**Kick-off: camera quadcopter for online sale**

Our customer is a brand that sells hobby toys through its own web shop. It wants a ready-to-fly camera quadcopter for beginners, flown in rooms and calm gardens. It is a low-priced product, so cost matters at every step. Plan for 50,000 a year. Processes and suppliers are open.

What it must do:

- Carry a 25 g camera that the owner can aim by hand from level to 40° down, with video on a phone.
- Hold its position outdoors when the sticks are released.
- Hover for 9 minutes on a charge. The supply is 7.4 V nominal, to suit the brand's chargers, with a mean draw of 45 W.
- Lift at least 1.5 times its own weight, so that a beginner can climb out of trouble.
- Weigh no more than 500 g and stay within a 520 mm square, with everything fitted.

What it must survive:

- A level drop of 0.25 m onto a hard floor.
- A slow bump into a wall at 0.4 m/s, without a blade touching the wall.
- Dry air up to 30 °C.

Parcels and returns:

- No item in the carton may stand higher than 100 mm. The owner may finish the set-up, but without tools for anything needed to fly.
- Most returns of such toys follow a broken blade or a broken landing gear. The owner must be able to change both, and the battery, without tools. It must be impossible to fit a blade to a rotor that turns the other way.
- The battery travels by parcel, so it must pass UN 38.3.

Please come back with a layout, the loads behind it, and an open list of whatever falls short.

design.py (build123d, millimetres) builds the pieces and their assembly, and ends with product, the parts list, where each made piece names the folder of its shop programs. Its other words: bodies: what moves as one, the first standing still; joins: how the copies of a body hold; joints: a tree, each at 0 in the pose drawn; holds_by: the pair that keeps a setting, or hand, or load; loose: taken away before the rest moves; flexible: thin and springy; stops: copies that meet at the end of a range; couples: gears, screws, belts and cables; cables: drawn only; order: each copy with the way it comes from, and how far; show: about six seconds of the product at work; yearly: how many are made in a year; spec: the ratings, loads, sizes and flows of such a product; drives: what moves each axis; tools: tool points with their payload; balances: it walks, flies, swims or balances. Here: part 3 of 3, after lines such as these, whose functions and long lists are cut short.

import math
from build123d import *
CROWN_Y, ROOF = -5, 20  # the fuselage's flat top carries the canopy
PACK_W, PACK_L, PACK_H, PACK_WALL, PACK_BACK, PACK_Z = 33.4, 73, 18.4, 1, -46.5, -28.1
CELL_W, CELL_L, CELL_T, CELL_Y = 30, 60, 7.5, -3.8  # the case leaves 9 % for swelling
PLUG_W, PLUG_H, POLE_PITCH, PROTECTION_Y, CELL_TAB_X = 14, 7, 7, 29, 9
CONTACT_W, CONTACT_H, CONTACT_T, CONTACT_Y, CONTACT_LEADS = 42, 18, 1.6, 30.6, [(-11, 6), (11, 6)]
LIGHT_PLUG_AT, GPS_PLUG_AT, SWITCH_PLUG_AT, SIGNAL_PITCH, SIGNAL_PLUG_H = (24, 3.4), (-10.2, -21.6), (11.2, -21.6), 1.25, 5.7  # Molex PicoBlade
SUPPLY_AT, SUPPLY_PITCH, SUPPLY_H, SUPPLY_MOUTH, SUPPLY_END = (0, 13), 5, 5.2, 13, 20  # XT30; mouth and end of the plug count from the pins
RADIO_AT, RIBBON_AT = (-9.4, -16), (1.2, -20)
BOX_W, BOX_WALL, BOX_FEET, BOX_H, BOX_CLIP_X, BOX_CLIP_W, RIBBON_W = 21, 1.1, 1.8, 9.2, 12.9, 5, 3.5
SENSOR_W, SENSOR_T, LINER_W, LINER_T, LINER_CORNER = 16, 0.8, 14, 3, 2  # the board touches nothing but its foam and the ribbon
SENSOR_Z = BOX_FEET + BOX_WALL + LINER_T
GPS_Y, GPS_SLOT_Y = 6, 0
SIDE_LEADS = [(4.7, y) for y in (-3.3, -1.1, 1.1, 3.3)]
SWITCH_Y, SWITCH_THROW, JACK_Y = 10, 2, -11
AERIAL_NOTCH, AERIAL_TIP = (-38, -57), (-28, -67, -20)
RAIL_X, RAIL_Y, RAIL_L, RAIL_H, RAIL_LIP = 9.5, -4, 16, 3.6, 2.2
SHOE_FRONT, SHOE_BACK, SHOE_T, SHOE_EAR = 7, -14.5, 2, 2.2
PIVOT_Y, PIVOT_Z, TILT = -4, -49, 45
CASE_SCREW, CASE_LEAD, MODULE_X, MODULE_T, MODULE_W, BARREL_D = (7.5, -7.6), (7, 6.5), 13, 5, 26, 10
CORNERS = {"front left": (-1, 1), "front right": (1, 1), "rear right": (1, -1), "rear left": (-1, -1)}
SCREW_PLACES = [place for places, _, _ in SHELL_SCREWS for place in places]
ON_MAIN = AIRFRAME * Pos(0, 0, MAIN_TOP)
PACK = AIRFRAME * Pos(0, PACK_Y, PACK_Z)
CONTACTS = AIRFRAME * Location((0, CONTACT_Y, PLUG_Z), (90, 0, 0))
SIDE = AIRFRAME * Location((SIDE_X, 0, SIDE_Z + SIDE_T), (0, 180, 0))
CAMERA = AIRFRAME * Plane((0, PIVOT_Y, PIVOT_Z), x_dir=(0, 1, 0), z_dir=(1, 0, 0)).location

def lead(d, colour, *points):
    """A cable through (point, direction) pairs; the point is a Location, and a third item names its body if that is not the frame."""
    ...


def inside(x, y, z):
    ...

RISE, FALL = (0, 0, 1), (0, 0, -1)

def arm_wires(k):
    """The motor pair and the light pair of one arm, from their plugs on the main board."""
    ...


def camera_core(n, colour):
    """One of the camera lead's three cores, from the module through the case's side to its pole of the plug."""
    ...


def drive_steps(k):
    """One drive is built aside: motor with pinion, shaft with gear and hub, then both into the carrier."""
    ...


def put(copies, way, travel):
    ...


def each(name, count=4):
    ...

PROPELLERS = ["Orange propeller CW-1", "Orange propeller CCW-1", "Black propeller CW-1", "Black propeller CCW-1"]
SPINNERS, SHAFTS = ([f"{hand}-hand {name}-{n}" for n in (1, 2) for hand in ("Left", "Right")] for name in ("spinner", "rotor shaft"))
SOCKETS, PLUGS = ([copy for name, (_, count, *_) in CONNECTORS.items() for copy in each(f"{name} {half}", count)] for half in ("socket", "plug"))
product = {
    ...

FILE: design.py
    # Rails
    #   Battery, 7.4 V, 7.4 A hovering at 440 g and 16.5 A at most: cells, protection module, blade plug, contact board, two 18 AWG leads, XT30 plug, main board.
    #   Motors' common supply, 16 A at most: from the battery's rail through the cut-off, a 30 V P-channel transistor of 5 milliohm at 4.5 V on the main board.
    #   A resistor holds it off until the processor turns it on through a small transistor; every stop of the motors opens it.
    #   Switched 7.4 V, 0.4 A: a 1 A resetting fuse on the main board, harness, power switch; then to the camera's socket, and back to the regulator and the lights.
    #   3.3 V, 0.1 A: regulator on the main board, for processor, radio, sensors and satellite module.
    # Loads and inputs
    #   Four motors, 3.7 A each at full speed: a 30 V 19 A low-side transistor, a 3 A freewheel diode and a 4 A plug each, 24 AWG pairs along the arms. No brakes or encoders.
    #   A blocked motor of 0.7 ohm would draw 10.7 A. A shunt under each transistor goes to an analogue input: the processor cuts the duty back to 4 A,
    #   and stops all four when one stays at that limit for 0.3 s.
    #   Four light boards, 15 mA each: one transistor for the front pair and one for the rear, a plug each, thin pairs along the arms.
    #   Inertial sensor and barometer: I2C on the ribbon. Satellite module and compass: UART and I2C on their lead. Radio: SPI, with a wire aerial.
    #   Camera: switched rail and a shutter line on its three-core lead.
    #   Stop: the switch takes the processor's supply away, and the gate resistors then hold the cut-off and all four motors off.
    "cables": [
        *[wire for k in range(4) for wire in arm_wires(k)],
        *[lead(2, colour, (CONTACTS * Pos(*hole, 0), (0, 1, 0)), (CONTACTS * Pos(*hole, -2.4), (0, 1, 0)), (inside(6.8 * side, CONTACT_Y + 9.8, -7), (-side, 0, 1.4)),
               (ON_MAIN * Pos(*SUPPLY_AT) * Pos(side * SUPPLY_PITCH / 2, SUPPLY_END, SUPPLY_H / 2), (0, -1, 0)))
          for hole, side, colour in zip(CONTACT_LEADS, (-1, 1), ("red", "black"))],
        *[lead(0.8, colour, (SIDE * Pos(*hole, 0), RISE), (inside(31, hole[1] - 4, -5), (0, -1, 1)), (inside(29.5, -17, 0.9 * n - 1), (-0.3, -1, 0.2)),
               (inside(SWITCH_PLUG_AT[0] + 6, SWITCH_PLUG_AT[1] - 1, 5.5 + 0.9 * n), (-1, 0.2, 0)),
               (ON_MAIN * Pos(SWITCH_PLUG_AT[0] + SIGNAL_PITCH * (1.5 - n), SWITCH_PLUG_AT[1], SIGNAL_PLUG_H), FALL))
          for n, (hole, colour) in enumerate(zip(SIDE_LEADS, ("black", "yellow", "orange", "red")))],
        lead(0.3, "white", (ON_MAIN * Pos(0, -6, SENSOR_Z + SENSOR_T + 0.9), (0, -1, 0)), (ON_MAIN * Pos(0, -BOX_W / 2 - 1.2, SENSOR_Z + SENSOR_T + 0.9), (0, -1, 0)),
             (ON_MAIN * Pos(RIBBON_AT[0] / 2, -BOX_W / 2 - 4, 4.2), FALL), (ON_MAIN * Pos(*RIBBON_AT, 0.8), (0, -1, 0))),
        # The satellite module's lead is 130 long: it is plugged in with the upper shell held 100 clear, and then lies in a loop under the roof
        lead(1.6, "grey", (inside(0, GPS_SLOT_Y, ROOF), FALL), (inside(4, GPS_SLOT_Y + 5, 13), (0.7, 1, 0)), (inside(13, 27, 12), (0, 1, 0)), (inside(0, 40, 10), (-1, 0, 0)),
             (inside(-13, 27, 12), (0, -1, 0)), (inside(-11, -13.5, 12), (0.1, -1, 0)), (ON_MAIN * Pos(*GPS_PLUG_AT, SIGNAL_PLUG_H), FALL)),
        lead(0.8, "black", (ON_MAIN * Pos(RADIO_AT[0] - 5.5, RADIO_AT[1], 10), (-1, 0, 0)), (inside(-27, -28, 5), (-0.5, -1, -0.2)),
             (inside(AERIAL_NOTCH[0] - 2, AERIAL_NOTCH[1] + 3.5, -0.7), (0.5, -0.87, 0)), (inside(AERIAL_NOTCH[0] + 1, AERIAL_NOTCH[1] - 1.7, -0.7), (0.5, -0.87, 0)),
             (inside(*AERIAL_TIP), FALL)),
        lead(4.5, "black", (inside(*AERIAL_TIP), FALL), (inside(*AERIAL_TIP) * Pos(0, 0, -6), FALL)),  # the aerial's bead
        # Knots behind the walls take a pull on the aerial and on the camera's lead
        lead(2.2, "black", *[(inside(AERIAL_NOTCH[0] - 0.5 * back, AERIAL_NOTCH[1] + 0.87 * back, -0.7), (0.5, -0.87, 0)) for back in (5, 3)]),
        lead(3.6, "black", *[(CAMERA * Pos(*CASE_LEAD, z), (1, 0, 0), "camera") for z in (11.5, 13.5)]),
        *[camera_core(n, colour) for n, colour in zip((-1, 0, 1), ("red", "black", "yellow"))],
        *[lead(0.3, "grey", (PACK * Pos(x, CELL_Y + CELL_L / 2, z), (0, 1, 0)), (PACK * Pos(x, PROTECTION_Y - 0.6, z), (0, 1, 0)))
          for x in (-CELL_TAB_X, CELL_TAB_X) for z in (PACK_WALL + CELL_T / 2, PACK_WALL + 1.5 * CELL_T)],  # the cells' flat tabs
    ],
    "order": [
        {"put": ["Lower shell-1"]},
        put(each("Arm lens"), RISE, 30), put(each("Light board"), RISE, 20), put(each("Light screw"), RISE, 25),
        {"group": "switch", "steps": [{"put": ["Switch board-1"]}, put(["Power switch-1", "Switch slider-1"], FALL, 5), put(["Camera socket-1"], FALL, 5)]},
        put(["@switch"], RISE, 30), put(["Switch screw-1"], RISE, 25),
        {"group": "contacts", "steps": [{"put": ["Contact board-1"]}, put(["Battery plug-1"], (0, -1, 0), 5)]},
        put(["@contacts"], RISE, 30),
        *[step for k in range(4) for step in drive_steps(k)],
        put(each("Carrier screw", 8), RISE, 40),
        put(["Deck-1"], RISE, 20), put(each("Deck screw"), RISE, 20), put(each("Board isolator"), RISE, 10),
        {"group": "sensor", "steps": [{"put": ["Sensor box-1"]}, put(["Sensor liner-1"], RISE, 10), put(["Sensor board-1"], RISE, 8), put(["Sensor lid-1"], RISE, 5)]},
        {"group": "controller", "steps": [{"put": ["Main board-1"]}, put(["Radio module-1", *SOCKETS], RISE, 5), put(["@sensor"], RISE, 16)]},
        put(["@controller"], RISE, 20), put(each("Board isolator", 8)[4:], RISE, 10), put(each("Board screw"), RISE, 20),
        put(["Supply plug-1"], (0, 1, 0), 8), put([copy for copy in PLUGS if copy != "Supply plug-1"], RISE, 12),
        {"group": "top", "steps": [{"put": ["Upper shell-1"]}, put(each("Top light"), FALL, 15), put(["Satellite module-1"], RISE, 5), put(["Canopy-1"], RISE, 12),
                                   put(each("Canopy screw", 2), FALL, 28)]},
        put(["@top"], RISE, 40), put(each("Shell screw", len(SCREW_PLACES)), FALL, 40),
        put(each("Motor cap"), FALL, 20), put(each("Guard"), FALL, 30), put(each("Cap screw", 8), FALL, 30),
        put(PROPELLERS, RISE, 20), put(each("Spinner ring"), RISE, 10), put(SPINNERS, RISE, 10), put(each("Leg"), FALL, 25),
        {"group": "eye", "steps": [{"put": ["Camera module-1"]}, put(["Camera lens-1"], (0, 1, 0), 5)]},
        {"group": "camera", "steps": [{"put": ["Camera case right-1"]}, put(["@eye"], (-1, 0, 0), 20), put(["Camera mount-1"], (-1, 0, 0), 15), put(["Friction ring-1"], (-1, 0, 0), 15),
                                      put(["Camera case left-1"], (-1, 0, 0), 20), put(each("Camera screw", 2), (-1, 0, 0), 25)]},
        {"put": ["@camera"], "path": [[0, RAIL_Y - RAIL_L / 2 - SHOE_FRONT - 0.5, 0], [0, 0, -20]]}, put(["Camera plug-1"], FALL, 15),
        {"group": "pack", "steps": [{"put": ["Battery case-1"]}, put(["Cell-1"], RISE, 20), put(["Cell-2"], RISE, 12), put(["Protection module-1"], RISE, 20), put(["Battery lid-1"], RISE, 8)]},
        put(["@pack"], (0, -1, 0), 115),
        put(["Label-1"], RISE, 20),
    ],
    "show": [
        {"move": {"power": SWITCH_THROW}, "seconds": 0.4},
        {"light": True, "seconds": 0.4},
        {"move": {f"{corner} rotor": 360 for corner in CORNERS}, "seconds": 1.2},
        {"move": {**{f"{corner} rotor": 1800 for corner in CORNERS}, "camera tilt": TILT}, "seconds": 2, "steady": True},
        {"move": {**{f"{corner} rotor": 3240 for corner in CORNERS}, "camera tilt": 0}, "seconds": 2, "steady": True},
    ],
    "spec": {"grams": 380, "volts": 7.4, "watts": 45, "run_hours": 0.15},
}
